Hello,

We make teaching equipment and sell it by catalogue to schools and college labs. We want to add a four-wheeled mobile robot with a domed head and an eye. It drives to and fro to keep a free, unpowered pendulum upright, and it teaches feedback control to pupils from about eleven. It works on classroom tables at 10 to 35 °C. We expect to sell 100 a year.

It must fit a shelf space 210 mm long, 200 mm wide and 350 mm high with the pendulum at any angle. A pupil carries it, so 3 kg at most. It should reach 1 m/s and run for 1.4 hours at 40 W. In lessons it must not throw itself over, whatever a pupil programs. For motor experiments on the bench, each wheel must also give 0.9 N m for a few seconds.

The pendulum should swing at least 100 degrees either way from upright, read in steps of 0.2 degrees or finer. Pupils will lean on it: when it has fallen, it must take 50 N pressed down on its tip.

Our lessons run on a Raspberry Pi Pico, loaded over micro-USB without opening the robot. Please use the 4 inch touchscreen we stock (board 108 x 61 mm, glass 93 x 60 mm). Schools already own our charger for 12.8 V packs: 14.6 V, 2 A, with a 5.5 x 2.1 mm plug. Pupils should see the electronics, and a teacher should reach the fuse and the circuit board's plugs without tools.

The catalogue price is to be 650 euros, so it should cost us no more than 320 euros to make. We are a small workshop: two people assemble everything by hand, and there are 1,500 euros for tooling in all.

Regards,
Product manager, teaching equipment

---

**A pendulum that has to pass a head**

The pendulum and the domed head both want the top of the cart. A single rod in the middle would need a slot through the head for its whole swing, which cuts the dome in two. One rod beside the head would hang all its weight on one end of the shaft. I use two upright rods, one on each side of a fixed head, joined by a cross shaft through it. The head is then only a shroud over the pivot.

The shelf limits the rods. Swinging through horizontal, they sweep twice their length, so 210 mm allows 105 mm at most. A longer pendulum falls more slowly and is easier to catch, so I go to 93 mm, which sweeps 186 mm. The pivot is 224 mm above the table and the tips reach 317 mm.

Friction matters more than strength here. The two 6 mm aluminium rods weigh about 13.5 g together, with their centre 49 mm from the axis. That is 6.5 N mm at horizontal and only 1.1 N mm at 10 degrees from upright. A potentiometer or rubbing bearing seals could hold that still. I choose two 686 ball bearings with non-contact seals, and a magnet in the shaft's end that turns in front of a 12-bit encoder chip. One step is 360/4096 = 0.09 degrees. The gap is 1.1 mm, and the shaft floats 0.3 mm each way.

**Fifty newtons on a fallen rod**

I let the pendulum swing 120 degrees each way. At the stop the tip is 93 x sin 120° = 80.5 mm out, so 50 N gives 4.03 N m.

Something must take that torque. The encoder hangs on a 6.4 mm square plastic peg, 15 mm below the axis. If the rod's shoulder stopped against it, the peg would see about 270 N, 20 mm out from its post, or some 120 MPa. It would break. So the stop is inside the head: a 5 mm spring pin through the shaft lands on a rubber bumper 29 mm from the axis, with 139 N. The bumpers stand on towers on the deck.

The shaft is weakest where a 3 mm pin crosses its 5.97 mm journal. The torsion modulus there is about 24 mm³, so the shear is 168 MPa and the equivalent stress 290 MPa. 6061-T6 yields at about 275 MPa; 7075-T6, at about 500 MPa, is loaded to 0.6. Between the bearings the shaft is 10 mm thick, so that the stop's force hardly tilts the journals in their bearings.

The rods stand in printed shoulders. A pin bearing on bare PLA would work loose, so each shoulder is bonded over a hexagonal brass core and the pin bears on the brass. The six flats press the print with about 13 MPa. Brass also leaves the magnet's field alone.

The same 50 N must not tip the cart. The load lies 22.5 mm outside the front axle with a 116 mm wheelbase: 1.13 N m, against 25.5 N x 55 mm = 1.40 N m from the cart's weight. A 100 mm wheelbase would go over.

**Strong on the bench, tame in class**

Every wheel needs 0.9 N m. One motor a side with a belt would have to give 1.8 N m, so each wheel gets its own 12 V, 40:1 gearmotor. At 0.25 N m per ampere, 0.9 N m takes 3.6 A, and each motor has its own 6 A bridge. With 67.5 mm wheels, 300 rpm is 1.06 m/s.

That torque would also throw the cart over. I estimate the centre of gravity at 100 mm up and 55 mm behind the front axle, so it tips at 0.55 g. As one axle lifts, only the other still drives. I limit the current in lessons to 0.86 A, or 0.215 N m a wheel; two wheels then push with 12.7 N, which is 0.50 g. A comparator at each bridge holds the limit, so no pupil's program can raise it. A push-button on the board lifts it for the bench, and only while held: a switch could be left closed for a lesson.

**The pack and the board share one bay**

The charger fixes a 12.8 V lithium iron phosphate pack, four cells in series. The run needs 40 W x 1.4 h = 56 Wh. Four 32700 cells of 6 Ah hold 76.8 Wh and weigh 0.57 kg. Doubling them would take the 2.6 kg I estimate for the robot past 3 kg.

Laid flat in a row, the cells would bring the centre of gravity down by about 4 mm. But the row would fill 131 mm of a bay 155 mm long. I stand them in a square block, whose frame takes 71 mm and leaves room at its ends for the leads and the protection board. The board goes on a bulkhead beside it, behind a clear window that comes out by a finger hole. The opposite side is open and gives access to the fuse. The protection board and a 15 A fuse are part of the pack, so it can be tested before it goes in.

Screen, switch, USB and charging sockets share the rear wall. The motor leads run under the base plate, held by ties, and rise through one 28 x 7 mm slot. No plug fits a socket of another job.

**What 1,500 euros of tooling allows**

An injection mould for the body alone would use up the tooling money, and at 100 a year it would weigh on the 320 euros. So the housings are printed in PLA, which suits a classroom at 35 °C. I split the tapered block into base plate, body and deck, so that each prints on a flat face and the bay stays open for assembly. The head's cap is separate for the same reason: it prints on its flat top. Bulkhead and encoder mount are PETG, the first for the board's heat, the second because it must spring back from a knock.

Shaft, cores and couplings are turned. The motor brackets are laser-cut 2.5 mm aluminium with one bend and symmetrical holes, so one part serves all four corners. The pack's strips are laser-cut too. Only the tyre gets a mould, a small one for 400 pieces a year.

**Putting it together**

The base plate goes under the body, then come the rear wall's parts, pack, bulkhead and board. The four drives are built on their brackets and screwed on from below. The pivot is put together with its posts, screwed to the deck and given its encoder. The window slides in, the deck goes on with four screws, and the head slips over the posts. Those deck screws lie outside the head, so deck, pivot and head later come off as one, once the encoder is unplugged.

**Against the brief**

- Shelf space: met, 186 x 174 x 317 mm including the swing, against 210 x 200 x 350.
- 3 kg: 2.6 kg by estimate; to be weighed.
- 1 m/s: 1.06 m/s at the motors' 300 rpm; to be tested under load.
- 1.4 h at 40 W: met on capacity, 76.8 Wh against 56.
- Not throwing itself over: 0.50 g against 0.55 by calculation, with mass and centre of gravity estimated. In braking, the gears' friction adds to the push and is not in this sum. It may add only a tenth, and a 40:1 gear train usually adds more, so the comparators' limit must come down before release; braking push and tipping point are to be measured to set it. A hard start or reversal may lift one axle briefly; to be tested. While the bench button is held the cart can still tip itself; the limit returns when it is let go, which costs the user a free hand on the bench. This stays open: bench work needs a stand that holds the wheels clear of the table, and none is in the model yet.
- 0.9 N m a wheel: to be tested. Motors and bridges give it, but resettable fuses end a stall within seconds, and all four motors together draw 14.4 A through a 15 A fuse. The couplings' set screws are to be tested at this torque.
- Swing and reading: met, 120 degrees each way in 0.09 degree steps, against 100 and 0.2.
- 50 N on the tip: the shaft holds a single press at 0.6 of yield. Pupils lean on it again and again, and the pin hole is a notch, so its fatigue life must be worked out before release. The rods' printed sockets are the weak spot; to be tested. So is the cart's hold on the table, 1.40 N m against 1.13, which rests on an estimated mass.
- Pico, micro-USB, touchscreen and charger: met. The Pico's micro-USB is led to the rear wall, the screen's rim and bezel take the 108 x 61 mm board and 93 x 60 mm glass with 0.2 mm a side, and the charging socket is 5.5 x 2.1 mm, for 14.6 V and 2 A.
- Electronics visible, plugs reached without tools: met, the 106 x 67 mm board faces a 119 x 90 mm opening, whose clear window comes out by an 18 mm finger hole. The fuse needs no tool either, but it lies 47 mm inside the open side, in a gap 20 mm high; to be tested with a teacher's hand. Changing the pack does need tools.
- Keeping the pendulum upright: to be tested on the first robot.
- 10 to 35 °C: to be tested with the motors warm, since their brackets lie against printed PLA.
- 320 euros, and 1,500 euros for tooling: not costed; parts, printing, assembly and the tyre's mould must be priced before release. Printed housings, a common bracket and a single mould serve both.

design.py (build123d, millimetres) builds the pieces and their assembly, and ends with product, the parts list, where each made piece names the folder of its shop programs. Its other words: bodies: what moves as one, the first standing still; joins: how the copies of a body hold; joints: a tree, each at 0 in the pose drawn; holds_by: the pair that keeps a setting, or hand, or load; stops: copies that meet at the end of a range; rolls: how it runs on the floor; cables: drawn only; order: each copy with the way it comes from, and how far; show: about six seconds of the product at work; along: threaded on before the wire is fixed; in_place: wound, tied or threaded where it sits; yearly: how many are made in a year; spec: the ratings, loads, sizes and flows of such a product; drives: what moves each axis. Part 1 of 2:

FILE: design.py
"""Four-wheeled inverted-pendulum teaching robot. x points forward, toward the eye; the encoder is on the -y side."""
import math

from build123d import *


# Fits and fastenings
SLIP = 0.2  # gap a side between printed pieces
LEAD_IN, EDGE_BREAK = 0.4, 0.3
M3_CLEAR, M2_CLEAR = 3.4, 2.2
M3_INSERT_D, M2_INSERT_D = 4, 3  # holes for heat-set inserts
LONG_INSERT, SHORT_INSERT = 6, 4
INSERT_HOLE = 8.5  # depth of the hole for a long insert
SINK_D, SINK_DEPTH = 6.9, 2  # ISO 10642 M3 head
DOWEL_D, DOWEL_H = 4, 3  # printed locating pegs
TIE_W, TIE_T, ANCHOR_R = 2.5, 1, 4  # cable ties and the bars that they pass round

# Wheels
WHEEL_D, WHEEL_W = 67.5, 20
WHEELBASE, TRACK = 116, 150
AXLE_Z = WHEEL_D / 2
RIM_BORE, SPOKES, SPOKE_T, SPOKE_W = 57.5, 8, 2.5, 12
TREAD_T = 0.9  # the rubber tyre at its edges
CHANNEL_W, CHANNEL_DEPTH = 16, 0.75  # keeps the tyre on the rim
HUB_D, HUB_L = 12, 21.8
HUB_BORE, HUB_FLAT = 6.2, 2.6
BOND = 0.1  # gap a side for epoxy
COLLAR_D, COLLAR_L, SLEEVE_D, SLEEVE_L, STUB_L = 13, 7, 8.4, 7.5, 8.5  # the coupling's flatted stub is bonded into the hub's D-bore
COUPLING_L = COLLAR_L + SLEEVE_L + STUB_L
COUPLING_BORE_DEPTH, REAM_DRILL, REAM_RUN_OUT = 11, 5.8, 0.6
SET_SCREW_D, SET_SCREW_L = 3, 4

# Gearmotors (L-form 520 size) and their brackets
GEARBOX_L, GEARBOX_H, GEARBOX_T, GEARBOX_R = 65, 37, 12, 9.5
GEARBOX_X, GEARBOX_Y = 38.5, 53  # middle of its outer face
OUTPUT_X = WHEELBASE / 2 - GEARBOX_X
MOTOR_HOLES = (52, 27)
CAN_D, CAN_L, CAN_X = 33, 31, -14.5
PILOT_D, PILOT_L = 14.8, 2
MOTOR_SHAFT_D, MOTOR_SHAFT_L, MOTOR_FLAT = 6, 13.5, 2.5
OUTLET_SIZE, OUTLET_X = (6, 14, 6), -25.5  # grips the lead, whose cores are soldered to the brush tags and the Hall board
BRACKET_T, BRACKET_BEND, BRACKET_HOLE = 2.5, 2.5, 15
FLANGE_W, FLANGE_R = 41.5, 3
FLANGE_HOLES_X, FLANGE_HOLES_Y = (10, 26), (20, 33)  # from the gearbox's middle and face; either end of the flange may be used

# Base plate, body and deck: one tapered block
BASE_Z, BASE_T, FLOOR_T, BODY_H, DECK_T = 59, 10, 8, 98, 12
BODY_Z = BASE_Z + BASE_T
FLOOR_Z = BODY_Z + FLOOR_T
DECK_Z = BODY_Z + BODY_H
TOP_Z = DECK_Z + DECK_T
BODY_L, BODY_W, LEAN = 164, 125, 2.1  # at the body's foot
CORNER_R, BASE_CORNER_R = 5, 2.5
OPENING_L, BAY_W, END_WALL = 119, 83, 4
CORNER_SCREWS = (136, 98)
CORNER_CLEAR, CORNER_SLIP = 3.6, 0.3  # ISO 273 coarse, and the gap a side at the corner dowels: both lie far apart in two prints
DECK_BORE_D, DECK_BORE_DEPTH = 6.4, 2.5
CORNER_DOWELS = [(73, 44), (-73, 44)]  # both on one side, so that deck and base plate fit one way round only
LEAD_SLOT_X, LEAD_SLOT_L, LEAD_SLOT_W, LEAD_SLOT_R = -68, 28, 7, 1.5  # passes a motor's plug, 5.7 thick
MOTOR_LEAD_D = 4  # two AWG 22 cores for each pole and four AWG 28 for the Hall encoder, in one sleeve
MOTOR_TIE_X, MOTOR_TIE_Y = -41.4, 5.1  # under the base plate, one tie for the two leads of each side
DECK_SLOT, DECK_SLOT_Y = (14, 7), -28  # passes the encoder's plug
ENCODER_TIE_Y, ENCODER_LEAD_D = -12, 1.6  # under the deck

# Far window: a finger in its hole pushes it forward against a sponge pad (6.5 N), and pulls its rear edge out
PANE_T, PANE_Y, PANE_GROOVE, PANE_R = 3, 54.7, 2.5, 2
PANE_PLAY = 0.3
PANE_L, PANE_H = OPENING_L + 2 * PANE_GROOVE, DECK_Z - FLOOR_Z - 2 * PANE_PLAY
PAD_FREE, PAD_FITTED, PAD_H = 12, 8.5, 50
FINGER_HOLE, FINGER_X = 18, -44

# Battery: four 32700 cells between two frames
CELL_D, CELL_L, CELL_PITCH = 32.2, 70.5, 33
PACK_X, PACK_Y = 21.5, -6.5
FRAME_L, FRAME_T, FRAME_RIM, FRAME_RING_D = 71, 4.5, 2.75, 35
PACK_POCKET = 75
CELL_SOCKET_D, CELL_SOCKET_DEPTH = 32.7, 2.5
FRAME_FLOOR = FRAME_T - CELL_SOCKET_DEPTH
PACK_Z = FLOOR_Z - FRAME_T
CELL_Z = PACK_Z + FRAME_FLOOR
COLUMN_D = 10
COLUMN_TOP = FRAME_FLOOR + CELL_L - CELL_SOCKET_DEPTH
PACK_DOWELS, PACK_DOWEL_H = [(6.5, 6.5), (-6.5, -6.5)], 1.5
STRIP_T, STRIP_W, STRIP_R, STRIP_CHANNEL, STRIP_END = 0.3, 12, 2, 0.5, 5  # each strip ends this far past a cell's axis
CHANNEL_FLOOR, STRIP_WAY, STRIP_SLOT, STRIP_SLOT_BEVEL = FRAME_FLOOR - STRIP_CHANNEL, STRIP_W + 1, 3.5, 2.5
# Each strip has a tail that runs out past its frame. Its lead is lap-soldered there before the strip is welded, so that no iron comes near a cell
TAIL_L, TOP_TAIL_W, TAIL_GUARD = 10, 6, 2
TAIL_X = FRAME_L / 2 + TAIL_L
TOP_LINK_L, LINK_L, TERMINAL_L = CELL_PITCH + 2 * STRIP_END, TAIL_X + CELL_PITCH / 2 + STRIP_END, TAIL_X - CELL_PITCH / 2 + STRIP_END
POLE_D, INSULATOR_D, INSULATOR_BORE, INSULATOR_T = 16, 32, 17, 0.3  # a ring parts each strip from the can's rim, which is the minus pole
WELD_HOLE = 10  # lets the electrodes reach the lower links
POWER_LEAD_D, TAP_LEAD_D = 2.4, 1  # AWG 16 and 26

# The pack carries its own protection board, on a wall at its front, and its own fuse
PACK_WALL_W, PACK_WALL_T, SHELF_T = 62, 2.2, 2
BMS_W, BMS_H, BMS_T, BMS_Z = 48, 47, 1.6, 7
THERMISTOR_Z, THERMISTOR_HOLE = 58, 3
BMS_SOCKET, XH_PITCH = (17.4, 7, 6), 2.5  # JST XH 6-way, for the four balance leads and the thermistor
BMS_PINS = {"B1": -2.5, "B2": -1.5, "B3": -0.5, "B+": 0.5, "thermistor": 2}  # in pitches from its middle: the taps in rising order, then the thermistor's pair
COMB_T, COMB_H, COMB_LEAD = 5, 4, 3  # grips the leads above the board's pads
COMB_SLOTS = {"top tap": (-7.5, TAP_LEAD_D), "plus tap": (7.5, TAP_LEAD_D), "pack minus": (27, POWER_LEAD_D)}  # place and width
HOLDER_SIZE, HOLDER_EAR = (25, 12, 11), (10, 2)  # mini blade fuse holder

# Cover in two tabs, over the opening behind the screen
COVER_W, COVER_H, COVER_T, COVER_X = 48, 47, 1.2, -74.1
TAB_X, TAB_Y, TAB_W, TAB_H = -72, 24, 8, 11

# Rear wall: 4 inch touchscreen, switch, USB socket and charging socket
SCREEN_Z = 111
SCREEN_BOARD, SCREEN_GLASS, SCREEN_HOLES = (108, 61, 1.6), (93, 60, 4.2), (102, 54)
SCREEN_PARTS, SCREEN_RECESS = (90, 52, 2.5), (93, 55, 2.7)  # what the module carries on its back, and the room for it
SCREEN_SOCKET, RIBBON_Z, RIBBON_OPENING = (6.5, 11, 2), 111.5, (36, 22)  # 14-way FFC
BEZEL_SIZE, BEZEL_RIM = (110, 67, 1.6), 1.3
PANEL_Z, SWITCH_Y, USB_Y, JACK_Y = 156, 26, -3, -28  # above the screen, which leaves the front wall plain
SWITCH_HOLE, JACK_HOLE = (19.4, 13.1), 8.4  # KCD1 rocker and M8 barrel socket
SWITCH_WALL, SWITCH_RECESS = 2, 25  # the thickest panel that the rocker's catches take
USB_HOLE, USB_SCREWS, USB_L = (11.2, 9), 18, 24  # passes a micro-B plug's body, 10.6 x 8.5

# Bulkhead with the main board, which carries controller and motor bridges
BULKHEAD_X, BULKHEAD_Y, BULKHEAD_L, BULKHEAD_H, BULKHEAD_T = 5, 30, 106, 72, 4.5
FOOT_L, FOOT_W, FOOT_T, FOOT_SCREWS = 126, 11.2, 4, (58.5, 6)
BULKHEAD_WINDOW, BULKHEAD_WINDOW_X = (50, 42), 13
BOSS_D, BOSS_H, REST_D = 6.5, 2.5, 3.6
BOARD_SIZE, BOARD_HOLES, BOARD_R, BOARD_Z = (106, 67, 1.6), (99, 60), 2, 115
BOARD_Y = BULKHEAD_Y + BULKHEAD_T + BOSS_H
# On the board x runs rearward and y up
MOTOR_PITCH, MOTOR_ROW = 23.5, -28.7  # JST XH 8-way, with two 3 A contacts for each pole
MOTOR_SOCKETS = {name: ((1.5 - k) * MOTOR_PITCH, MOTOR_ROW) for k, name in enumerate(["rear left", "front left", "front right", "rear right"])}
SOCKETS = {"pack": (-33.5, 20), "switch": (-17.5, 19), "charger": (-4.75, 29), "encoder": (8, 29), "screen": (47.5, RIBBON_Z - BOARD_Z)}
PLUG_DEPTH = 6  # of the XT30 and MR30 plugs in their sockets
PICO_USB = (7.7, 4)  # its mouth faces the rear, with 50 of free way for the plug

# Head
HEAD_R, HEAD_STRAIGHT, SHELL_H, SHELL_T = 49, 50, 75, 3.5
NECK_R, NECK_H, CAP_H, CAP_TOP_R = 47.7, 5, 30.5, 43
CAP_T, SPIGOT_H = 2.5, 4
STRIPE_H, STRIPE_Z, STRIPE_ANGLE, STRIPE_SUNK = 10, (25, 45), 62, 0.7
STRIPE_T = 1.3
LUG_X, LUG_Y, LUG_D, LUG_H = 29.5, 52, 6.4, 4
EYE_SIZE, EYE_R, EYE_X, EYE_Z, EYE_BORE, EYE_BORE_DEPTH = 20.5, 5, 73.5, 95, 15, 3
EYE_T = 6

# Pendulum
PIVOT_H = 45
PIVOT_Z = TOP_Z + PIVOT_H
POST_R, POST_Y, POST_GAP = 24, 58, 14
POST_T = 22  # long enough to seat the encoder's peg
POST_SCREW_Y, POST_DOWEL_Y = 52.5, 45
LEG_X = (POST_R + POST_GAP / 2) / 2
BEARING_BORE, BEARING_D, BEARING_W, BEARING_RING = 6, 13, 5, 8.2  # 686-2RZ: seals that rub would hold so light a pendulum still
SEAT_D, SEAT_DEPTH, POST_BORE = 13.05, 5.5, 11
BEARING_Y = POST_Y - SEAT_DEPTH
ROD_D, ROD_Y, ROD_TIP = 6, 78, 93
# Each printed shoulder is bonded over a hexagonal brass core, and a spring pin through core and shaft carries the torque.
# At 4 N m the pin presses the brass with 180 MPa, and the six flats press the print with 13 MPa
CORE_AF, CORE_END, CORE_FLOOR, FLOOR_BORE = 9, 8.6, 2.4, 6.4
SHOULDER_PIN_D, SHOULDER_PIN_L, SHOULDER_PIN_Y, PIN_CLEAR = 3, 10, 69.3, 3.6  # the pin passes the print without touching it
ROD_SOCKET, ROD_FOOT = 6.1, CORE_AF / 2  # the rod is bonded in, and stands on the core
SHOULDER_H, SHOULDER_W, SHOULDER_T, SHOULDER_FACE, SHOULDER_LAND = 20, 16, 13.6, 8, 2
SHOULDER_HUB_D, SHOULDER_HUB_ARC = 14, 22
SHOULDER_Y = ROD_Y + SHOULDER_T / 2
LIP_D, LIP_H, END_PLAY = 8, 1, 0.3  # meets the inner ring only; the shaft floats this far each way
SHOULDER_L = SHOULDER_Y - BEARING_Y - BEARING_W - END_PLAY
CORE_L, CORE_Y = SHOULDER_L - CORE_FLOOR, SHOULDER_Y - SHOULDER_L
CHIP_RECESS_D, CHIP_RECESS = 8, 0.6
SHAFT_D, JOURNAL_D = 10, 5.97  # the stiff middle keeps the bearings square under a load on the stop
JOURNAL_Y, SHAFT_Y = BEARING_Y - END_PLAY - SLIP, SHOULDER_Y - CHIP_RECESS
MAGNET_D, MAGNET_H, MAGNET_BORE = 4, 2, 4.1

# Stops inside the head: a pin in the shaft's middle lands on a rubber bumper on either side, before the shoulder reaches the encoder's peg
SWING = 120  # each way from upright
STOP_PIN_D, STOP_PIN_L, STOP_R = 5, 40, 29
BUMPER_D, BUMPER_FACE, BUMPER_H, BUMPER_SUNK, TOWER_W = 10, 8.4, 3, 0.5, 14

# Encoder mount: plate and square peg in one piece. The peg bottoms in the post, and a screw draws it down on its flat
MOUNT_SIZE, MOUNT_T, MOUNT_R, MOUNT_Y = 26, 3.6, 1.5, 89.4
PEG_W, PEG_R, PEG_DROP, PEG_BLEND = 6.4, 1.6, 15, 1.8
PEG_PLAY, PEG_SEAT_DEPTH = 0.1, 17
PEG_L = MOUNT_Y - POST_Y + PEG_SEAT_DEPTH
PEG_SCREW_Y, PEG_SCREW_DROP, KEY_HOLE = 46, 23, 4.4
LEAD_GROOVE, LEAD_GROOVE_L, LEAD_NOTCH = 1.3, 23, 2.2  # along the peg's rear side, open, so that the lead is laid in with its plug on
ENCODER_SIZE, ENCODER_T, ENCODER_HOLES, ENCODER_HOLE_D, MOUNT_FLOOR = 23, 1.2, 16, 3.5, 1.3  # AS5600 module
POCKET_SIZE, POCKET_R = ENCODER_SIZE + 2 * BOND, 2

UP = (Align.CENTER, Align.CENTER, Align.MIN)
DOWN = (Align.CENTER, Align.CENTER, Align.MAX)
X, Y, Z = Vector(1, 0, 0), Vector(0, 1, 0), Vector(0, 0, 1)
SLOPE = math.tan(math.radians(LEAN))
REAR = (Z * SLOPE - X).normalized()  # square to the rear wall


def plan(z):
    """Length and width of the tapered block at height z."""
    return BODY_L - 2 * SLOPE * (z - BODY_Z), BODY_W - 2 * SLOPE * (z - BODY_Z)


def corners(length, width):
    return [(sx * length / 2, sy * width / 2) for sx in (1, -1) for sy in (1, -1)]


def seat(at, z_dir=Z, x_dir=None):
    """A place whose z points along z_dir."""
    return Plane(origin=at, x_dir=x_dir or (Y if abs(z_dir.X) > 0.9 else X), z_dir=z_dir).location


def rear_wall(y, z):
    """A place on the rear wall's outer face, facing out."""
    return seat((-plan(z)[0] / 2, y, z), REAR, -Y)


def bore(d, depth):
    """A hole with a lead-in, at each place."""
    CounterSinkHole(d / 2, d / 2 + LEAD_IN, depth, 90)


def sunk_hole(places, depth, d=M3_CLEAR):
    """Clearance for an M3 countersunk screw whose head lies below the face."""
    with Locations(*[place * Pos(0, 0, -SINK_DEPTH) for place in places]):
        CounterSinkHole(d / 2, SINK_D / 2, depth, 90)


def dowel(places, height=DOWEL_H):
    """A locating peg with a lead-in, at each place."""
    with Locations(*places):
        Cylinder(DOWEL_D / 2, height - LEAD_IN, align=UP)
        with Locations((0, 0, height - LEAD_IN)):
            Cone(DOWEL_D / 2, DOWEL_D / 2 - LEAD_IN, LEAD_IN, align=UP)


def dowel_hole(places, gap=SLIP):
    with Locations(*places):
        bore(DOWEL_D + 2 * gap, DOWEL_H + 1)


def tie_tunnel():
    """The way for a cable tie round a bar that lies along x in an underside."""
    with BuildPart() as tunnel:
        with BuildSketch():
            with Locations((0, ANCHOR_R)):
                Rectangle(TIE_W + 4 * SLIP, TIE_T + 4 * SLIP, align=(Align.CENTER, Align.MIN))
        revolve(axis=Axis.X, revolution_arc=180)
    return tunnel.part


def tapered_block(z, height, foot_r=CORNER_R):
    with BuildPart() as block:
        with BuildSketch():
            RectangleRounded(*plan(z), foot_r)
        with BuildSketch(Plane.XY.offset(height)):
            RectangleRounded(*plan(z + height), CORNER_R)
        loft(ruled=True)
    return block.part


def head_outline(radius, z=0):
    with BuildSketch() as outline:
        SlotCenterToCenter(HEAD_STRAIGHT, 2 * radius)
    return Pos(0, 0, z) * outline.sketch


def flatted(d, flat):
    """A circle with one flat, toward -x."""
    with BuildSketch() as section:
        Circle(d / 2)
        with Locations((-flat - d / 2, 0)):
            Rectangle(d, d, mode=Mode.SUBTRACT)
    return section.sketch


def stripe(inner, outer, height):
    """A round-ended band about the z axis, centred on +x."""
    start, reach = inner - 2, outer - inner + 4
    with BuildPart() as band:
        with BuildSketch(Plane.XZ.rotated((0, 0, -STRIPE_ANGLE))):
            with Locations((start + reach / 2, 0)):
                Rectangle(reach, height)
        revolve(axis=Axis.Z, revolution_arc=2 * STRIPE_ANGLE)
        for side in (1, -1):
            with BuildSketch(Plane.YZ.rotated((0, 0, side * STRIPE_ANGLE)).offset(start)):
                Circle(height / 2)
                Rectangle(height, height, align=(Align.MIN if side > 0 else Align.MAX, Align.CENTER), mode=Mode.INTERSECT)
            extrude(amount=reach)
        Cylinder(outer, 2 * height, mode=Mode.INTERSECT)
        Cylinder(inner, 2 * height, mode=Mode.SUBTRACT)
    return band.part


def rim_line():
    """Radius and z of the rim's face, on which the tyre lies."""
    lip, edge = WHEEL_D / 2 - TREAD_T, (WHEEL_W - CHANNEL_W) / 2
    half = [(lip, 0), (lip, edge), (lip - CHANNEL_DEPTH, edge + CHANNEL_DEPTH)]
    return half + [(r, WHEEL_W - z) for r, z in reversed(half)]


def drill_point(d):
    return d / 2 / math.tan(math.radians(59))


# Places that several pieces share
WHEELS = {"front left": (1, 1), "front right": (1, -1), "rear left": (-1, 1), "rear right": (-1, -1)}
BRACKET_SCREWS = [(sx * (GEARBOX_X + x), sy * (GEARBOX_Y - y)) for sx, sy in WHEELS.values() for x in FLANGE_HOLES_X for y in FLANGE_HOLES_Y]
LUGS = corners(2 * LUG_X, 2 * LUG_Y)
POST_SCREWS = corners(2 * LEG_X, 2 * POST_SCREW_Y)
CELLS = corners(CELL_PITCH, CELL_PITCH)
SCREEN_AT = rear_wall(0, SCREEN_Z)
USB_AT = rear_wall(USB_Y, PANEL_Z)
MOTOR_TIES = [(MOTOR_TIE_X, side * MOTOR_TIE_Y) for side in (1, -1)]
BULKHEAD_SCREWS = [(BULKHEAD_X + side * FOOT_SCREWS[0], BULKHEAD_Y + FOOT_SCREWS[1]) for side in (1, -1)]
BOARD_AT = seat((BULKHEAD_X, BOARD_Y, BOARD_Z), Y, -X)
BOARD_BOSSES = [BOARD_AT * Pos(x, y) for x, y in corners(*BOARD_HOLES)]
BUMPER_AT = [Pos(0, 0, PIVOT_Z) * Rot(0, side * SWING, 0) * seat((side * (STOP_PIN_D / 2 + BUMPER_H), 0, STOP_R), -side * X) for side in (1, -1)]  # on its seat, z toward the pin


def make_base_plate():
    tunnel = tie_tunnel()
    with BuildPart() as base:
        add(tapered_block(BASE_Z, BASE_T, BASE_CORNER_R))
        with BuildSketch():
            with Locations((LEAD_SLOT_X, 0)):
                SlotOverall(LEAD_SLOT_L, LEAD_SLOT_W, rotation=90)
        extrude(amount=BASE_T, mode=Mode.SUBTRACT)
        chamfer(base.faces().sort_by(Axis.Z)[0].inner_wires()[0].edges(), LEAD_SLOT_R)
        sunk_hole([seat((x, y, 0), -Z) for x, y in corners(*CORNER_SCREWS) + [(PACK_X, PACK_Y)]], BASE_T, CORNER_CLEAR)
        with Locations(*[seat((x, y, 0), -Z) for x, y in BRACKET_SCREWS]):
            Hole(M3_INSERT_D / 2, BASE_T)
        with Locations(*MOTOR_TIES):
            add(tunnel, mode=Mode.SUBTRACT)
        dowel([(x, y, BASE_T) for x, y in CORNER_DOWELS])
    return base.part


def make_body():
    wall = lambda z: plan(z)[0] / 2 - END_WALL
    local = Pos(0, 0, -BODY_Z)
    with BuildPart() as body:
        add(tapered_block(BODY_Z, BODY_H))
        # Side openings and the bay leave four pillars and two end walls
        with Locations((0, 0, FLOOR_T)):
            Box(OPENING_L, BODY_W, BODY_H, align=UP, mode=Mode.SUBTRACT)
        with BuildSketch(Plane.XZ):
            Polygon((-wall(FLOOR_Z), FLOOR_T), (wall(FLOOR_Z), FLOOR_T), (wall(DECK_Z), BODY_H), (-wall(DECK_Z), BODY_H), align=None)
        extrude(amount=BAY_W / 2, both=True, mode=Mode.SUBTRACT)
        # Slot for the motor leads
        with BuildSketch():
            with Locations((LEAD_SLOT_X, 0)):
                SlotOverall(LEAD_SLOT_L, LEAD_SLOT_W, rotation=90)
        extrude(amount=FLOOR_T, mode=Mode.SUBTRACT)
        fillet(body.faces().filter_by(Plane.XY).sort_by(Axis.Z)[1].inner_wires()[0].edges(), LEAD_SLOT_R)
        # Tabs for the screen's cover
        with BuildSketch(Plane.XY.offset(FLOOR_T)):
            with Locations((TAB_X, TAB_Y), (TAB_X, -TAB_Y)):
                Rectangle(wall(BODY_Z) + TAB_X + 1, TAB_W, align=(Align.MAX, Align.CENTER))
            with Locations((COVER_X, 0)):
                Rectangle(COVER_T + 2 * SLIP, COVER_W + 2 * SLIP, align=(Align.MAX, Align.CENTER), mode=Mode.SUBTRACT)
        extrude(amount=TAB_H)
        chamfer(body.edges().filter_by(Axis.Y).filter_by(lambda e: abs(e.center().X - COVER_X) < 0.01 and abs(e.center().Z - FLOOR_T - TAB_H) < 0.01), LEAD_IN)
        # Pocket for the pack, grooves for the far window
        with Locations((PACK_X, PACK_Y, FLOOR_T)):
            Box(PACK_POCKET, PACK_POCKET, FRAME_T, align=DOWN, mode=Mode.SUBTRACT)
            Box(TAIL_X + TAIL_GUARD + 1, PACK_WALL_W + 2, FRAME_T, align=(Align.MIN, Align.CENTER, Align.MAX), mode=Mode.SUBTRACT)  # for its apron
            Hole(M3_CLEAR / 2, FLOOR_T)
        dowel([(PACK_X + x, PACK_Y + y, FLOOR_T - FRAME_T) for x, y in PACK_DOWELS], PACK_DOWEL_H)
        with Locations((PAD_FITTED / 2, PANE_Y, FLOOR_T)):
            Box(PANE_L + PAD_FITTED, PANE_T + 2 * PANE_PLAY, BODY_H, align=UP, mode=Mode.SUBTRACT)
        # Inserts and pegs
        with Locations(*[(x, y, z) for x, y in corners(*CORNER_SCREWS) for z in (0, BODY_H)]):
            Hole(M3_INSERT_D / 2, INSERT_HOLE + 1)
        with Locations(*[(x, y, FLOOR_T) for x, y in BULKHEAD_SCREWS]):
            Hole(M3_INSERT_D / 2, FLOOR_T)
        dowel_hole([seat((x, y, 0), -Z) for x, y in CORNER_DOWELS], CORNER_SLIP)
        dowel([(x, y, BODY_H) for x, y in CORNER_DOWELS])
        # Rear wall: a rim that locates the screen, a recess for the parts on its back and the opening for its ribbon
        length, height, depth = SCREEN_BOARD[0] + 2 * SLIP, SCREEN_BOARD[1] + 2 * SLIP, SCREEN_BOARD[2]
        across = Plane(local * SCREEN_AT * Plane.YZ.location)
        with BuildSketch(across):
            Polygon((-BEZEL_SIZE[1] / 2 - depth - 1, -1), (BEZEL_SIZE[1] / 2, -1), (BEZEL_SIZE[1] / 2, depth), (-BEZEL_SIZE[1] / 2, depth), align=None)
        extrude(amount=length / 2 + BEZEL_RIM, both=True)
        for long, high, floor, face in ((length, height, 0, depth), (*SCREEN_RECESS[:2], -SCREEN_RECESS[2], 0)):  # bevelled overhead
            with BuildSketch(across):
                Polygon((-high / 2, floor), (high / 2, floor), (high / 2 + face - floor, face), (-high / 2, face), align=None)
            extrude(amount=long / 2, both=True, mode=Mode.SUBTRACT)
        with Locations(local * SCREEN_AT):
            with Locations(*corners(*SCREEN_HOLES)):
                Hole(M3_INSERT_D / 2, INSERT_HOLE - 1)
            with Locations((0, RIBBON_Z - SCREEN_Z)):
                Box(*RIBBON_OPENING, END_WALL + 1, align=DOWN, mode=Mode.SUBTRACT)
        # Panel holes
        with Locations(local * USB_AT):
            Box(*USB_HOLE, 4 * END_WALL, mode=Mode.SUBTRACT)
            with GridLocations(USB_SCREWS, 0, 2, 1):
                Hole(M3_CLEAR / 2, 2 * END_WALL)
        with Locations(local * rear_wall(SWITCH_Y, PANEL_Z)):
            Box(*SWITCH_HOLE, 4 * END_WALL, mode=Mode.SUBTRACT)
            with Locations((0, 0, -SWITCH_WALL)):
                Box(SWITCH_RECESS, SWITCH_RECESS, END_WALL, align=DOWN, mode=Mode.SUBTRACT)
        with Locations(local * rear_wall(JACK_Y, PANEL_Z)):
            Hole(JACK_HOLE / 2, 2 * END_WALL)
    return body.part


def make_deck():
    tunnel = tie_tunnel()
    with BuildPart() as deck:
        add(tapered_block(DECK_Z, DECK_T))
        with BuildSketch():
            with Locations((0, DECK_SLOT_Y)):
                SlotOverall(*DECK_SLOT)
        extrude(amount=DECK_T, mode=Mode.SUBTRACT)
        chamfer([e for face in deck.faces().filter_by(Plane.XY) for e in face.inner_wires()[0].edges()], 1)
        with Locations(*[(x, y, DECK_T) for x, y in corners(*CORNER_SCREWS)]):
            CounterBoreHole(CORNER_CLEAR / 2, DECK_BORE_D / 2, DECK_BORE_DEPTH, DECK_T)
        with Locations(*[(x, y, DECK_T) for x, y in LUGS]):
            Hole(M3_INSERT_D / 2, INSERT_HOLE)
        sunk_hole([seat((x, y, 0), -Z) for x, y in POST_SCREWS], DECK_T)
        with Locations((0, -PEG_SCREW_Y, DECK_T)):
            Hole(KEY_HOLE / 2, DECK_T)
        with Locations(seat((0, ENCODER_TIE_Y, 0), Z, Y)):
            add(tunnel, mode=Mode.SUBTRACT)
        dowel_hole([seat((x, y, 0), -Z) for x, y in CORNER_DOWELS], CORNER_SLIP)
        dowel([(x, y, DECK_T) for x, y in corners(2 * LEG_X, 2 * POST_DOWEL_Y)])
        # Towers for the pendulum's bumpers
        for at in BUMPER_AT:
            top = Plane(Pos(0, 0, -DECK_Z) * at).offset(BUMPER_SUNK)
            low, high = (top.origin + top.z_dir.cross(Y) * side * TOWER_W / 2 for side in (1, -1))
            with BuildSketch(Plane.XZ):
                Polygon((low.X, DECK_T), (low.X, low.Z), (high.X, high.Z), (high.X, DECK_T), align=None)
            extrude(amount=TOWER_W / 2, both=True)
            with Locations(top):
                Hole(BUMPER_D / 2 + SLIP, BUMPER_SUNK)
    return deck.part


def make_window():
    with BuildPart() as pane:
        with BuildSketch():
            RectangleRounded(PANE_L, PANE_H, PANE_R)
            with Locations((FINGER_X, 0)):
                Circle(FINGER_HOLE / 2, mode=Mode.SUBTRACT)
        extrude(amount=PANE_T)
    return pane.part


def make_head_shell():
    recess = stripe(HEAD_R - STRIPE_SUNK - STRIPE_T, HEAD_R + 1, STRIPE_H)
    with BuildPart() as shell:
        extrude(head_outline(HEAD_R), SHELL_H)
        with BuildSketch():
            with Locations(*LUGS):
                Circle(LUG_D / 2)
            with Locations(*corners(2 * LUG_X, LUG_Y + HEAD_R - SHELL_T)):
                Rectangle(LUG_D, LUG_Y - HEAD_R + SHELL_T)
        extrude(amount=LUG_H)
        extrude(head_outline(HEAD_R - SHELL_T), SHELL_H, mode=Mode.SUBTRACT)
        chamfer(shell.faces().sort_by(Axis.Z)[-1].inner_wires()[0].edges(), LEAD_IN)
        with Locations(*LUGS):
            Hole(M3_CLEAR / 2, LUG_H)
        # Arches that slip over the posts
        with BuildSketch(Plane.XZ):
            SlotCenterToCenter(2 * PIVOT_H, 2 * (POST_R + 2 * SLIP), rotation=90)
        extrude(amount=POST_Y, both=True, mode=Mode.SUBTRACT)
        with Locations(*[(HEAD_STRAIGHT / 2, 0, z) for z in STRIPE_Z]):
            add(recess, mode=Mode.SUBTRACT)
    return shell.part


def make_stripe():
    with BuildPart() as inlay:
        add(stripe(HEAD_R - STRIPE_SUNK - STRIPE_T, HEAD_R - STRIPE_SUNK, STRIPE_H - 2 * SLIP))
    return inlay.part


def make_head_cap():
    top, spigot = NECK_H + CAP_H, HEAD_R - SHELL_T - SLIP
    eye = Plane.YZ.offset(EYE_X - EYE_T).shift_origin((EYE_X - EYE_T, 0, EYE_Z - SHELL_H))
    with BuildPart() as room:
        loft([head_outline(r, z) for r, z in [(spigot - CAP_T, -SPIGOT_H), (spigot - CAP_T, NECK_H - 2), (HEAD_R - CAP_T - 1, NECK_H + 3), (CAP_TOP_R - CAP_T + 0.5, top - CAP_T)]], ruled=True)
        with BuildSketch(eye.offset(-CAP_T)):  # a flat behind the eye's pocket
            Rectangle(2 * HEAD_R, 2 * top)
        extrude(amount=2 * EYE_T, mode=Mode.SUBTRACT)
    with BuildPart() as cap:
        loft([head_outline(HEAD_R, NECK_H), head_outline(CAP_TOP_R, top)], ruled=True)
        extrude(head_outline(NECK_R), NECK_H)
        extrude(head_outline(spigot), -SPIGOT_H)
        chamfer(cap.faces().sort_by(Axis.Z)[0].edges(), LEAD_IN)
        add(room.part, mode=Mode.SUBTRACT)
        with BuildSketch(eye):
            RectangleRounded(EYE_SIZE + 2 * SLIP, EYE_SIZE + 2 * SLIP, EYE_R + SLIP)
        extrude(amount=2 * EYE_T, mode=Mode.SUBTRACT)
    return cap.part


def make_eye_bezel():
    with BuildPart() as eye:
        with BuildSketch():
            RectangleRounded(EYE_SIZE, EYE_SIZE, EYE_R)
        extrude(amount=EYE_T)
        chamfer(eye.faces().sort_by(Axis.Z)[0].edges(), LEAD_IN)
        with Locations((0, 0, EYE_T)):
            Hole(EYE_BORE / 2, EYE_BORE_DEPTH)
    return eye.part


def make_post():
    """The origin is the pivot on the inner face; y is up."""
    inner = POST_Y - POST_T
    with BuildPart() as post:
        with BuildSketch():
            Circle(POST_R)
            with Locations((LEG_X, 0), (-LEG_X, 0)):
                Rectangle(POST_R - POST_GAP / 2, PIVOT_H, align=(Align.CENTER, Align.MAX))
        extrude(amount=POST_T)
        Hole(POST_BORE / 2, POST_T)
        with Locations((0, 0, POST_T)):
            bore(SEAT_D, SEAT_DEPTH)
        # Blind seat for the encoder's peg, and its screw from between the legs
        with BuildSketch(Plane.XY.offset(POST_T)):
            with Locations((0, PEG_PLAY - PEG_DROP)):
                RectangleRounded(PEG_W + 2 * PEG_PLAY, PEG_W + 2 * PEG_PLAY, PEG_R)
        extrude(amount=-PEG_SEAT_DEPTH, mode=Mode.SUBTRACT)
        chamfer(post.faces().sort_by(Axis.Z)[-1].inner_wires().sort_by(Axis.Y)[0].edges(), EDGE_BREAK)
        with Locations(seat((0, -POST_R, PEG_SCREW_Y - inner), -Y)):
            CounterBoreHole(M2_CLEAR / 2, KEY_HOLE / 2, POST_R - PEG_SCREW_DROP, POST_R - PEG_DROP)
        with Locations(*[seat((x, -PIVOT_H, POST_SCREW_Y - inner), -Y) for x in (LEG_X, -LEG_X)]):
            Hole(M3_INSERT_D / 2, INSERT_HOLE)
        dowel_hole([seat((x, -PIVOT_H, POST_DOWEL_Y - inner), -Y) for x in (LEG_X, -LEG_X)])
    return post.part


def shaft_line():
    """Radius and z of one half of the cross shaft, from its middle to its end."""
    return [(SHAFT_D / 2, 0), (SHAFT_D / 2, JOURNAL_Y - (SHAFT_D - LIP_D) / 2), (LIP_D / 2, JOURNAL_Y), (JOURNAL_D / 2, JOURNAL_Y),
            (JOURNAL_D / 2, SHAFT_Y - EDGE_BREAK), (JOURNAL_D / 2 - EDGE_BREAK, SHAFT_Y)]


def make_cross_shaft():
    floor = SHAFT_Y - MAGNET_H
    with BuildPart() as shaft:
        with BuildSketch(Plane.XZ):
            Polygon(*shaft_line(), (MAGNET_BORE / 2, SHAFT_Y), (MAGNET_BORE / 2, floor), (0, floor - drill_point(MAGNET_BORE)), (0, 0), align=None)
        revolve(axis=Axis.Z)
        mirror(about=Plane.XY)
        # Holes for the shoulders' pins and the stop pin, all in one plane
        for d, z in ((SHOULDER_PIN_D, SHOULDER_PIN_Y), (STOP_PIN_D, 0), (SHOULDER_PIN_D, -SHOULDER_PIN_Y)):
            with Locations(seat((0, 0, z), Y)):
                Hole(d / 2)
    return shaft.part


def make_rod():
    with BuildPart() as rod:
        Cylinder(ROD_D / 2, ROD_TIP - ROD_FOOT, align=UP)
        chamfer(rod.edges().filter_by(GeomType.CIRCLE), EDGE_BREAK)
    return rod.part


def make_shoulder():
    """The origin is the pivot on the outer face; z runs in along the shaft, y up the rod."""
    r, face, half, middle = SHOULDER_HUB_D / 2, SHOULDER_FACE / 2, SHOULDER_W / 2, SHOULDER_T / 2
    waist = PolarLine((0, 0), r, SHOULDER_HUB_ARC) @ 1
    side = [(face, 0), (half, middle - SHOULDER_LAND / 2), (half, middle + SHOULDER_LAND / 2), (face, SHOULDER_T)]
    flank = [(face, -r), (waist.X, -waist.Y), (waist.X, waist.Y), (face, r)]
    with BuildPart() as shoulder:
        with BuildSketch(Plane.XZ.offset(r)):
            Polygon(*side, *[(-x, z) for x, z in reversed(side)], align=None)
        extrude(amount=-r - SHOULDER_H)
        with BuildSketch(Plane.XY.offset(middle)):
            Polygon(*flank, *[(-x, y) for x, y in reversed(flank)], align=None)
            Circle(r)
        extrude(amount=SHOULDER_L - LIP_H - middle)
        # Blind pocket for the core, with a flat toward the rod
        with BuildSketch(Plane.XY.offset(CORE_FLOOR)):
            RegularPolygon(CORE_AF / 2 + BOND, 6, major_radius=False)
        extrude(amount=CORE_L, mode=Mode.SUBTRACT)
        chamfer(shoulder.faces().sort_by(Axis.Z)[-1].inner_wires()[0].edges(), EDGE_BREAK)
        Hole(FLOOR_BORE / 2)
        Cone(CHIP_RECESS_D / 2, CHIP_RECESS_D / 2 - CHIP_RECESS, CHIP_RECESS, align=UP, mode=Mode.SUBTRACT)
        with Locations(seat((0, SHOULDER_H, middle), Y)):
            bore(ROD_SOCKET, SHOULDER_H - ROD_FOOT + drill_point(ROD_SOCKET))
        with Locations(seat((0, 0, SHOULDER_Y - SHOULDER_PIN_Y), Y)):
            Hole(PIN_CLEAR / 2)
    return shoulder.part


def make_shoulder_core():
    """The origin is on the lip that meets the bearing; z runs out along the shaft."""
    bore_r, end_r, rise = BEARING_BORE / 2, CORE_END / 2, CORE_AF / 2
    with BuildPart() as core:
        with BuildSketch():
            RegularPolygon(CORE_AF / 2, 6, major_radius=False)
        extrude(amount=CORE_L)
        # Lip, chamfered corners and the bore with its lead-in
        with BuildSketch(Plane.XZ):
            Polygon((bore_r, EDGE_BREAK), (bore_r + EDGE_BREAK, 0), (LIP_D / 2, 0), (LIP_D / 2, LIP_H), (end_r, LIP_H), (end_r + rise, LIP_H + rise),
                    (end_r + rise, CORE_L - rise), (end_r, CORE_L), (bore_r, CORE_L), align=None)
        revolve(axis=Axis.Z, mode=Mode.INTERSECT)
        with Locations(seat((0, 0, SHOULDER_PIN_Y - CORE_Y), Y)):
            Hole(SHOULDER_PIN_D / 2)
    return core.part


def make_encoder_mount():
    """The origin is the pivot on the outer face; z runs in toward the post, y is up and x rearward."""
    with BuildPart() as mount:
        with BuildSketch() as plate:
            RectangleRounded(MOUNT_SIZE, MOUNT_SIZE, MOUNT_R)
            with Locations((0, -PEG_DROP / 2)):
                RectangleRounded(PEG_W, PEG_DROP + PEG_W, PEG_R)
            fillet(plate.vertices().filter_by(lambda v: abs(v.Y + MOUNT_SIZE / 2) < 0.01 and abs(v.X) < PEG_W), PEG_BLEND)
        extrude(amount=MOUNT_T)
        with BuildSketch():
            with Locations((0, -PEG_DROP)):
                RectangleRounded(PEG_W, PEG_W, PEG_R)
        extrude(amount=PEG_L)
        chamfer(mount.faces().sort_by(Axis.Z)[-1].edges(), LEAD_IN)
        with BuildSketch(Plane.XY.offset(MOUNT_FLOOR)):
            RectangleRounded(POCKET_SIZE, POCKET_SIZE, POCKET_R)
        extrude(amount=MOUNT_T, mode=Mode.SUBTRACT)
        # The lead's way: a notch in the pocket's rim and a vee along the peg
        with Locations((PEG_W / 2, -MOUNT_SIZE / 2, MOUNT_FLOOR + ENCODER_T)):
            Box(LEAD_NOTCH, 2 * LEAD_NOTCH, MOUNT_T, align=(Align.MIN, Align.CENTER, Align.MIN), mode=Mode.SUBTRACT)
        with BuildSketch(Plane.XY.offset(MOUNT_T)):
            with Locations((PEG_W / 2, -PEG_DROP)):
                RegularPolygon(LEAD_GROOVE, 4)
        extrude(amount=LEAD_GROOVE_L, mode=Mode.SUBTRACT)
        with Locations(seat((0, -PEG_DROP - PEG_W / 2, MOUNT_Y - PEG_SCREW_Y), -Y)):
            Hole(M2_INSERT_D / 2, PEG_W)
    return mount.part


def make_wheel():
    """The origin is on the outer face; z runs in toward the motor."""
    with BuildPart() as wheel:
        with BuildSketch(Plane.XZ):
            Polygon((RIM_BORE / 2, 0), *rim_line(), (RIM_BORE / 2, WHEEL_W), align=None)
        revolve(axis=Axis.Z)
        with PolarLocations(0, SPOKES // 2, angular_range=180):
            Box(RIM_BORE + 2, SPOKE_T, SPOKE_W, align=UP)
        Cylinder(HUB_D / 2, HUB_L, align=UP)
        extrude(flatted(HUB_BORE, HUB_FLAT), HUB_L, mode=Mode.SUBTRACT)
        with Locations((0, 0, HUB_L)):
            CounterSinkHole(SLEEVE_D / 2 + BOND, SLEEVE_D / 2 + BOND + EDGE_BREAK, SLEEVE_L + SLIP, 90)
    return wheel.part


def make_tyre():
    with BuildPart() as tyre:
        with BuildSketch(Plane.XZ):
            Polygon((WHEEL_D / 2, 0), (WHEEL_D / 2, WHEEL_W), *reversed(rim_line()), align=None)
        revolve(axis=Axis.Z)
    return tyre.part


def coupling_line():
    """Radius and z of collar, sleeve and stub, each with its end chamfered."""
    steps = [(COLLAR_D / 2, COLLAR_L), (SLEEVE_D / 2, COLLAR_L + SLEEVE_L), (HUB_BORE / 2 - BOND, COUPLING_L)]
    line = []
    for k, (r, z) in enumerate(steps):
        line += [(r, steps[k - 1][1])] * (k > 0) + [(r, z - EDGE_BREAK), (r - EDGE_BREAK, z)]
    return line


def make_coupling():
    """The origin is on the motor's end; the set screw and the stub's flat lie toward -x."""
    r, pilot = MOTOR_SHAFT_D / 2, COUPLING_BORE_DEPTH + REAM_RUN_OUT
    with BuildPart() as coupling:
        with BuildSketch(Plane.XZ):
            Polygon((0, pilot + drill_point(REAM_DRILL)), (REAM_DRILL / 2, pilot), (REAM_DRILL / 2, COUPLING_BORE_DEPTH), (r, COUPLING_BORE_DEPTH), (r, EDGE_BREAK), (r + EDGE_BREAK, 0),
                    (COLLAR_D / 2 - EDGE_BREAK, 0), (COLLAR_D / 2, EDGE_BREAK), *coupling_line(), (0, COUPLING_L), align=None)
        revolve(axis=Axis.Z)
        with Locations((BOND - HUB_FLAT, 0, COLLAR_L + SLEEVE_L)):
            Box(r, SLEEVE_D, STUB_L, align=(Align.MAX, Align.CENTER, Align.MIN), mode=Mode.SUBTRACT)
        with Locations(seat((-COLLAR_D / 2, 0, COLLAR_L / 2), -X)):
            Hole(SET_SCREW_D / 2, COLLAR_D / 2)  # tapped
    return coupling.part


def make_motor_bracket():
    """The origin is the middle of the gearbox's outer face; z points to the wheel, y is up."""
    top, outer = BASE_Z - AXLE_Z, BRACKET_BEND + BRACKET_T
    with BuildPart() as bracket:
        with BuildSketch(Plane.YZ) as section:
            Polygon((-GEARBOX_H / 2, 0), (top - BRACKET_T, 0), (top - BRACKET_T, BRACKET_T - FLANGE_W), (top, BRACKET_T - FLANGE_W), (top, BRACKET_T), (-GEARBOX_H / 2, BRACKET_T), align=None)
            fillet(section.vertices().sort_by_distance((top, BRACKET_T))[0], outer)
            fillet(section.vertices().sort_by_distance((top - BRACKET_T, 0))[0], BRACKET_BEND)
        extrude(amount=GEARBOX_L / 2, both=True)
        fillet(bracket.edges().filter_by(Axis.Z).group_by(Axis.Y)[0], GEARBOX_R)
        fillet(bracket.edges().filter_by(Axis.Y).group_by(Axis.Z)[0], FLANGE_R)
        with Locations((OUTPUT_X, 0), (-OUTPUT_X, 0)):
            Hole(BRACKET_HOLE / 2, BRACKET_T)
        with Locations(*corners(*MOTOR_HOLES)):
            Hole(M3_CLEAR / 2, BRACKET_T)
        with Locations(*[seat((side * x, top, -y), Y) for side in (1, -1) for x in FLANGE_HOLES_X for y in FLANGE_HOLES_Y]):
            Hole(M3_CLEAR / 2, BRACKET_T)
    return bracket.part


def cell_frame():
    """What both frames share: sockets, channels for the strips and the openings between the cells."""
    with BuildPart() as frame:
        with BuildSketch() as web:
            Rectangle(FRAME_L, FRAME_L)
            Rectangle(FRAME_L - 2 * FRAME_RIM, FRAME_L - 2 * FRAME_RIM, mode=Mode.SUBTRACT)
            Rectangle(CELL_PITCH, CELL_PITCH)
            with Locations(*CELLS):
                Circle(FRAME_RING_D / 2)
            fillet(web.vertices().filter_by(lambda v: max(abs(v.X), abs(v.Y)) < FRAME_L / 2 - 1), 0.3)
        extrude(amount=FRAME_T)
        with Locations(*[(x, y, FRAME_FLOOR) for x, y in CELLS]):
            Cylinder(CELL_SOCKET_D / 2, FRAME_T, align=UP, mode=Mode.SUBTRACT)
        with BuildSketch(Plane.XY.offset(CHANNEL_FLOOR)):
            Rectangle(CELL_PITCH + STRIP_WAY, CELL_PITCH + STRIP_WAY)
            Rectangle(CELL_PITCH - STRIP_WAY, CELL_PITCH - STRIP_WAY, mode=Mode.SUBTRACT)
            with Locations(*CELLS[:2]):  # out through the front, for the tails
                Rectangle(CELL_PITCH, STRIP_WAY, align=(Align.MIN, Align.CENTER))
        extrude(amount=FRAME_T, mode=Mode.SUBTRACT)
    return frame.part


def make_lower_cell_frame():
    with BuildPart() as frame:
        add(cell_frame())
        Cylinder(COLUMN_D / 2, COLUMN_TOP, align=UP)
        with Locations((0, 0, 0), (0, 0, COLUMN_TOP)):
            Hole(M3_INSERT_D / 2, INSERT_HOLE)
        with Locations(*PACK_DOWELS):
            Hole(DOWEL_D / 2 + SLIP, FRAME_T)
        with Locations(*CELLS):
            Hole(WELD_HOLE / 2, FRAME_T)
        # Wall for the protection board, with a ledge under it and a comb for the leads above it
        face, comb = FRAME_L / 2, COLUMN_TOP - COMB_H
        with BuildSketch(Plane.XZ):
            Polygon((face - PACK_WALL_T, 0), (face, 0), (face, BMS_Z - BMS_T), (face + BMS_T, BMS_Z), (face, BMS_Z), (face, comb - COMB_T), (face + COMB_T, comb),
                    (face + COMB_T, COLUMN_TOP), (face - PACK_WALL_T, COLUMN_TOP), align=None)
        extrude(amount=PACK_WALL_W / 2, both=True)
        for y, width in COMB_SLOTS.values():
            with Locations((face + COMB_LEAD - width / 2, y, COLUMN_TOP)):
                Box(COMB_T, width, COMB_H + COMB_T, align=(Align.MIN, Align.CENTER, Align.MAX), mode=Mode.SUBTRACT)
        with Locations(seat((face, 0, THERMISTOR_Z), X)):
            Hole(THERMISTOR_HOLE / 2, PACK_WALL_T)
        # The links' tails pass through the wall's foot into troughs in an apron; the terminals' tails lie on shelves
        with Locations((face, 0)):
            Box(TAIL_L + TAIL_GUARD, PACK_WALL_W, FRAME_T, align=(Align.MIN, Align.CENTER, Align.MIN))
        shelf = FRAME_FLOOR + CELL_L - SLIP
        for _, y in CELLS[:2]:
            with Locations((face, y, CHANNEL_FLOOR)):
                Box(TAIL_L + TAIL_GUARD, STRIP_WAY, FRAME_T - CHANNEL_FLOOR, align=(Align.MIN, Align.CENTER, Align.MIN), mode=Mode.SUBTRACT)
            with BuildSketch(Plane.YZ.offset(face)) as slot:
                with Locations((y, CHANNEL_FLOOR)):
                    Rectangle(STRIP_WAY, STRIP_SLOT, align=(Align.CENTER, Align.MIN))
                chamfer(slot.vertices().group_by(Axis.Y)[-1], STRIP_SLOT_BEVEL)
            extrude(amount=-PACK_WALL_T, mode=Mode.SUBTRACT)
            with BuildSketch(Plane.XZ.offset(-y)):
                Polygon((face, shelf - SHELF_T - TAIL_L), (TAIL_X, shelf - SHELF_T), (TAIL_X, shelf), (face + SLIP, shelf), (face + SLIP, COLUMN_TOP), (face, COLUMN_TOP), align=None)
            extrude(amount=STRIP_W / 2, both=True)
    return frame.part


def make_upper_cell_frame():
    way = TOP_TAIL_W + STRIP_WAY - STRIP_W
    with BuildPart() as frame:
        add(cell_frame())
        Hole(M3_CLEAR / 2, FRAME_T)
        # The top link's tail runs out at the rear into a guard, which keeps fingers off it
        with BuildSketch():
            with Locations((-FRAME_L / 2, 0)):
                Rectangle(TAIL_L + STRIP_CHANNEL + TAIL_GUARD, way + 2 * TAIL_GUARD, align=(Align.MAX, Align.CENTER))
                Rectangle(TAIL_L + STRIP_CHANNEL, way, align=(Align.MAX, Align.CENTER), mode=Mode.SUBTRACT)
        extrude(amount=FRAME_T)
        with Locations((-CELL_PITCH / 2, 0, CHANNEL_FLOOR)):
            Box(TAIL_X - CELL_PITCH / 2, way, FRAME_T, align=(Align.MAX, Align.CENTER, Align.MIN), mode=Mode.SUBTRACT)
        with Locations((-CELL_PITCH / 2, 0, FRAME_FLOOR)):  # the sockets' rims end bluntly beside it
            Box(STRIP_W, STRIP_WAY, FRAME_T, align=(Align.MAX, Align.CENTER, Align.MIN), mode=Mode.SUBTRACT)
    return frame.part

def strip(length):
    with BuildPart() as piece:
        with BuildSketch():
            RectangleRounded(length, STRIP_W, STRIP_R)
        extrude(amount=STRIP_T)
    return piece.part


def make_cell_link():
    return strip(LINK_L)


def make_top_cell_link():
    """Its tail leaves the middle of its side, toward +y."""
    with BuildPart() as link:
        with BuildSketch() as flat:
            Rectangle(TOP_LINK_L, STRIP_W)
            Rectangle(TOP_TAIL_W, TAIL_X - CELL_PITCH / 2, align=(Align.CENTER, Align.MIN))
            fillet(flat.vertices(), STRIP_R)
        extrude(amount=STRIP_T)
    return link.part


def make_cell_terminal():
    return strip(TERMINAL_L)


def make_bulkhead():
    local = Pos(-BULKHEAD_X, -BULKHEAD_Y, -FLOOR_Z)
    rests = [BOARD_AT * Pos(0, side * BOARD_HOLES[1] / 2) for side in (1, -1)]
    with BuildPart() as bulkhead:
        with BuildSketch():
            RectangleRounded(FOOT_L, FOOT_W, 2, align=(Align.CENTER, Align.MIN))
        extrude(amount=FOOT_T)
        Box(BULKHEAD_L, BULKHEAD_T, BULKHEAD_H, align=(Align.CENTER, Align.MIN, Align.MIN))
        fillet(bulkhead.edges().filter_by(Axis.Y).group_by(Axis.Z)[-1], 3)
        with BuildSketch(Plane.XZ):
            with Locations((BULKHEAD_WINDOW_X, BOARD_Z - FLOOR_Z)):
                RectangleRounded(*BULKHEAD_WINDOW, 12)
        extrude(amount=-BULKHEAD_T, mode=Mode.SUBTRACT)
        with Locations(*[local * at for at in BOARD_BOSSES]):
            Cylinder(BOSS_D / 2, BOSS_H, align=DOWN)
        with Locations(*[local * at for at in rests]):
            Cylinder(REST_D / 2, BOSS_H, align=DOWN)
        with Locations(*[local * at for at in BOARD_BOSSES]):
            Hole(M2_INSERT_D / 2, BOSS_H + BULKHEAD_T)
        with Locations(*[(side * FOOT_SCREWS[0], FOOT_SCREWS[1]) for side in (1, -1)]):
            Hole(M3_CLEAR / 2, FOOT_T)
    return bulkhead.part


def make_screen_bezel():
    length, height = SCREEN_GLASS[0] + 2 * SLIP, SCREEN_GLASS[1] + 2 * SLIP
    with BuildPart() as bezel:
        with BuildSketch():
            RectangleRounded(*BEZEL_SIZE[:2], 3)
        extrude(amount=BEZEL_SIZE[2])
        with BuildSketch():
            RectangleRounded(length + 2 * BEZEL_RIM, height + 2 * BEZEL_RIM, BEZEL_RIM)
        extrude(amount=SCREEN_GLASS[2] + 0.4)
        Box(length, height, 4 * SCREEN_GLASS[2], mode=Mode.SUBTRACT)
        with Locations(*corners(*SCREEN_HOLES)):
            Hole(M3_CLEAR / 2, BEZEL_SIZE[2])
    return bezel.part


def make_screen_cover():
    with BuildPart() as cover:
        Box(COVER_W, COVER_H, COVER_T, align=DOWN)
        chamfer(cover.edges().filter_by(Axis.Z).group_by(Axis.Y)[0], LEAD_IN)
    return cover.part


def make_main_board():
    with BuildPart() as board:
        with BuildSketch():
            RectangleRounded(*BOARD_SIZE[:2], BOARD_R)
            with Locations(*corners(*BOARD_HOLES)):
                Circle(M2_CLEAR / 2, mode=Mode.SUBTRACT)
        extrude(amount=BOARD_SIZE[2])
    return board.part


# Bought parts
def make_gearmotor():
    """The origin is the middle of the gearbox's outer face; the output lies toward +x."""
    end = -GEARBOX_T - CAN_L
    with BuildPart() as motor:
        with BuildSketch():
            RectangleRounded(GEARBOX_L, GEARBOX_H, GEARBOX_R)
        extrude(amount=-GEARBOX_T)
        with Locations((CAN_X, 0, end)):
            Cylinder(CAN_D / 2, CAN_L, align=UP)
        with Locations((OUTLET_X, 0, end)):
            Box(*OUTLET_SIZE, align=DOWN)
        with Locations((OUTPUT_X, 0)):
            Cylinder(PILOT_D / 2, PILOT_L, align=UP)
            Hole(MOTOR_SHAFT_D / 2 + 0.02, GEARBOX_T - 2)
        with Locations(*corners(*MOTOR_HOLES)):
            Hole(3 / 2, 7)  # M3
    return motor.part


def make_motor_shaft():
    with BuildPart() as shaft:
        with Locations((0, 0, 2.05 - GEARBOX_T)):
            Cylinder(MOTOR_SHAFT_D / 2 - 0.01, GEARBOX_T - 2.05 + MOTOR_SHAFT_L, align=UP)
        chamfer(shaft.faces().sort_by(Axis.Z)[-1].edges(), EDGE_BREAK)
        with Locations((-MOTOR_FLAT, 0, PILOT_L + 1)):
            Box(MOTOR_SHAFT_D, MOTOR_SHAFT_D, MOTOR_SHAFT_L, align=(Align.MAX, Align.CENTER, Align.MIN), mode=Mode.SUBTRACT)
    return shaft.part


def make_cell():
    rim = CELL_L - INSULATOR_T
    with BuildPart() as cell:
        Cylinder(CELL_D / 2, rim, align=UP)
        fillet(cell.edges().filter_by(GeomType.CIRCLE), 0.8)
        with Locations((0, 0, rim)):  # the plus pole stands proud of the can's rim
            Hole(11, 0.7)
        Cylinder(POLE_D / 2, CELL_L, align=UP)
    return cell.part


def make_protection_board():
    with BuildPart() as board:
        Box(BMS_W, BMS_H, BMS_T, align=UP)
        with Locations((0, -12, BMS_T)):
            with GridLocations(7, 7, 5, 2):  # MOSFETs
                Box(5, 6, 1, align=UP)
        with Locations((0, BMS_H / 2, BMS_T + BMS_SOCKET[2] / 2)):
            Box(*BMS_SOCKET, align=(Align.CENTER, Align.MAX, Align.CENTER))
            Box(BMS_SOCKET[0] - 1.6, BMS_SOCKET[1] - 2, BMS_SOCKET[2] - 1.6, align=(Align.CENTER, Align.MAX, Align.CENTER), mode=Mode.SUBTRACT)
    return board.part


def make_fuse_holder():
    """The origin is under its ear, on the screw."""
    with BuildPart() as holder:
        with BuildSketch():
            with Locations((HOLDER_EAR[0] / 2, 0)):
                SlotCenterToCenter(HOLDER_EAR[0], HOLDER_EAR[0])
        extrude(amount=HOLDER_EAR[1])
        Hole(M3_CLEAR / 2)
        with BuildSketch():
            with Locations((HOLDER_EAR[0] / 2, 0)):
                RectangleRounded(*HOLDER_SIZE[:2], 2, align=(Align.MIN, Align.CENTER))
        extrude(amount=HOLDER_SIZE[2])
    return holder.part


def make_usb_socket():
    """The origin is on the face that meets the wall."""
    with BuildPart() as socket:
        with BuildSketch():
            SlotOverall(USB_SCREWS + 7, 10)
        extrude(amount=-8)
        Box(12, 9, USB_L, align=DOWN)
        Box(6.9, 1.85, 5, align=DOWN, mode=Mode.SUBTRACT)  # micro-B
        with GridLocations(USB_SCREWS, 0, 2, 1):
            Hole(3 / 2, 8)  # M3
    return socket.part


def make_bumper():
    with BuildPart() as bumper:
        Cone(BUMPER_FACE / 2, BUMPER_D / 2, BUMPER_H, align=DOWN)
    return bumper.part


def spring_pin(d, length):
    """ISO 8752, as fitted, with its slit shut."""
    with BuildPart() as pin:
        Cylinder(d / 2, length, align=UP)
        chamfer(pin.edges().filter_by(GeomType.CIRCLE), 0.1 * d)
        Hole(0.3 * d)
    return pin.part


def make_encoder():
    with BuildPart() as encoder:
        with BuildSketch():
            RectangleRounded(ENCODER_SIZE, ENCODER_SIZE, 2)
            with Locations(*corners(ENCODER_HOLES, ENCODER_HOLES)):
                Circle(ENCODER_HOLE_D / 2, mode=Mode.SUBTRACT)
        extrude(amount=ENCODER_T)
        with Locations((0, 0, ENCODER_T)):
            Box(4.9, 3.9, 1.6, align=UP)  # SOIC-8
            with GridLocations(14, 3, 2, 3):
                Box(2, 1.2, 0.6, align=UP)
    return encoder.part


def make_touchscreen():
    with BuildPart() as screen:
        Box(*SCREEN_BOARD, align=DOWN)
        Box(*SCREEN_GLASS, align=UP)
        with Locations((0, 0, -SCREEN_BOARD[2])):
            Box(*SCREEN_PARTS, align=DOWN)  # flex connectors, regulator and card holder as one block
            with Locations((0, RIBBON_Z - SCREEN_Z)):
                Box(*RIBBON_OPENING, SCREEN_PARTS[2], align=DOWN, mode=Mode.SUBTRACT)
                Box(*SCREEN_SOCKET, align=DOWN)
        with Locations(*corners(*SCREEN_HOLES)):
            Hole(3.2 / 2, SCREEN_BOARD[2])
    return screen.part


def make_switch():
    with BuildPart() as switch:
        Box(21, 15, 2, align=UP)
        Box(19, 12.7, 11, align=DOWN)
        with Locations((3.5, 0, -11), (-3.5, 0, -11)):
            Box(0.8, 4.8, 6.1, align=DOWN)
        with BuildSketch(Plane.XZ):
            Polygon((-8.3, 2), (8.3, 2), (8.3, 5.1), (0, 3.1), (-8.3, 3.1), align=None)
        extrude(amount=5, both=True)
    return switch.part


def make_charging_socket():
    with BuildPart() as jack:
        Cylinder(5, 2, align=UP)
        Cylinder(4, 8, align=DOWN)
        Cylinder(3.25, 13, align=DOWN)
        with BuildSketch(Plane.XY.offset(2)):
            Circle(2.8)
            Circle(1, mode=Mode.SUBTRACT)
        extrude(amount=-10, mode=Mode.SUBTRACT)
    return jack.part


def make_socket_nut():
    with BuildPart() as nut:
        with BuildSketch():
            RegularPolygon(13 / 2, 6, major_radius=False)
            Circle(4, mode=Mode.SUBTRACT)
        extrude(amount=4)
    return nut.part


def ring(outside, inside, height, align=UP):
    with BuildPart() as piece:
        Cylinder(outside / 2, height, align=align)
        Hole(inside / 2)
    return piece.part


def make_magnet():
    with BuildPart() as magnet:
        Cylinder(MAGNET_D / 2, MAGNET_H, align=UP)
    return magnet.part


def make_window_pad():
    """At its free thickness."""
    with BuildPart() as pad:
        Box(PAD_FREE, PANE_T, PAD_H, align=(Align.MAX, Align.CENTER, Align.CENTER))
    return pad.part


def cable_tie(bundle):
    """Drawn tight round a bar along x and the leads under it."""
    with BuildPart() as tie:
        with BuildSketch(Plane.YZ):
            for r, drop, mode in ((ANCHOR_R + TIE_T, bundle + TIE_T, Mode.ADD), (ANCHOR_R, bundle, Mode.SUBTRACT)):
                with BuildLine():
                    ThreePointArc((r, 0), (0, r), (-r, 0))
                    FilletPolyline((-r, 0), (-r, -drop), (r, -drop), (r, 0), radius=r - ANCHOR_R + 0.5)
                make_face(mode=mode)
        extrude(amount=TIE_W / 2, both=True)
        with Locations((0, 0, -bundle - TIE_T)):
            Box(4.5, 4.5, 3.5, align=DOWN)  # head
    return tie.part


def pan_screw(d, length):
    """ISO 7045."""
    head, high = {2: (4, 1.6), 3: (5.6, 2.4)}[d]
    with BuildPart() as screw:
        Cylinder(head / 2, high, align=UP)
        fillet(screw.faces().sort_by(Axis.Z)[-1].edges(), 0.6 * high)
        Cylinder(d / 2, length, align=DOWN)
        with Locations((0, 0, high)):
            with PolarLocations(0, 2, angular_range=180):
                Box(d, d / 5, high, mode=Mode.SUBTRACT)
    return screw.part
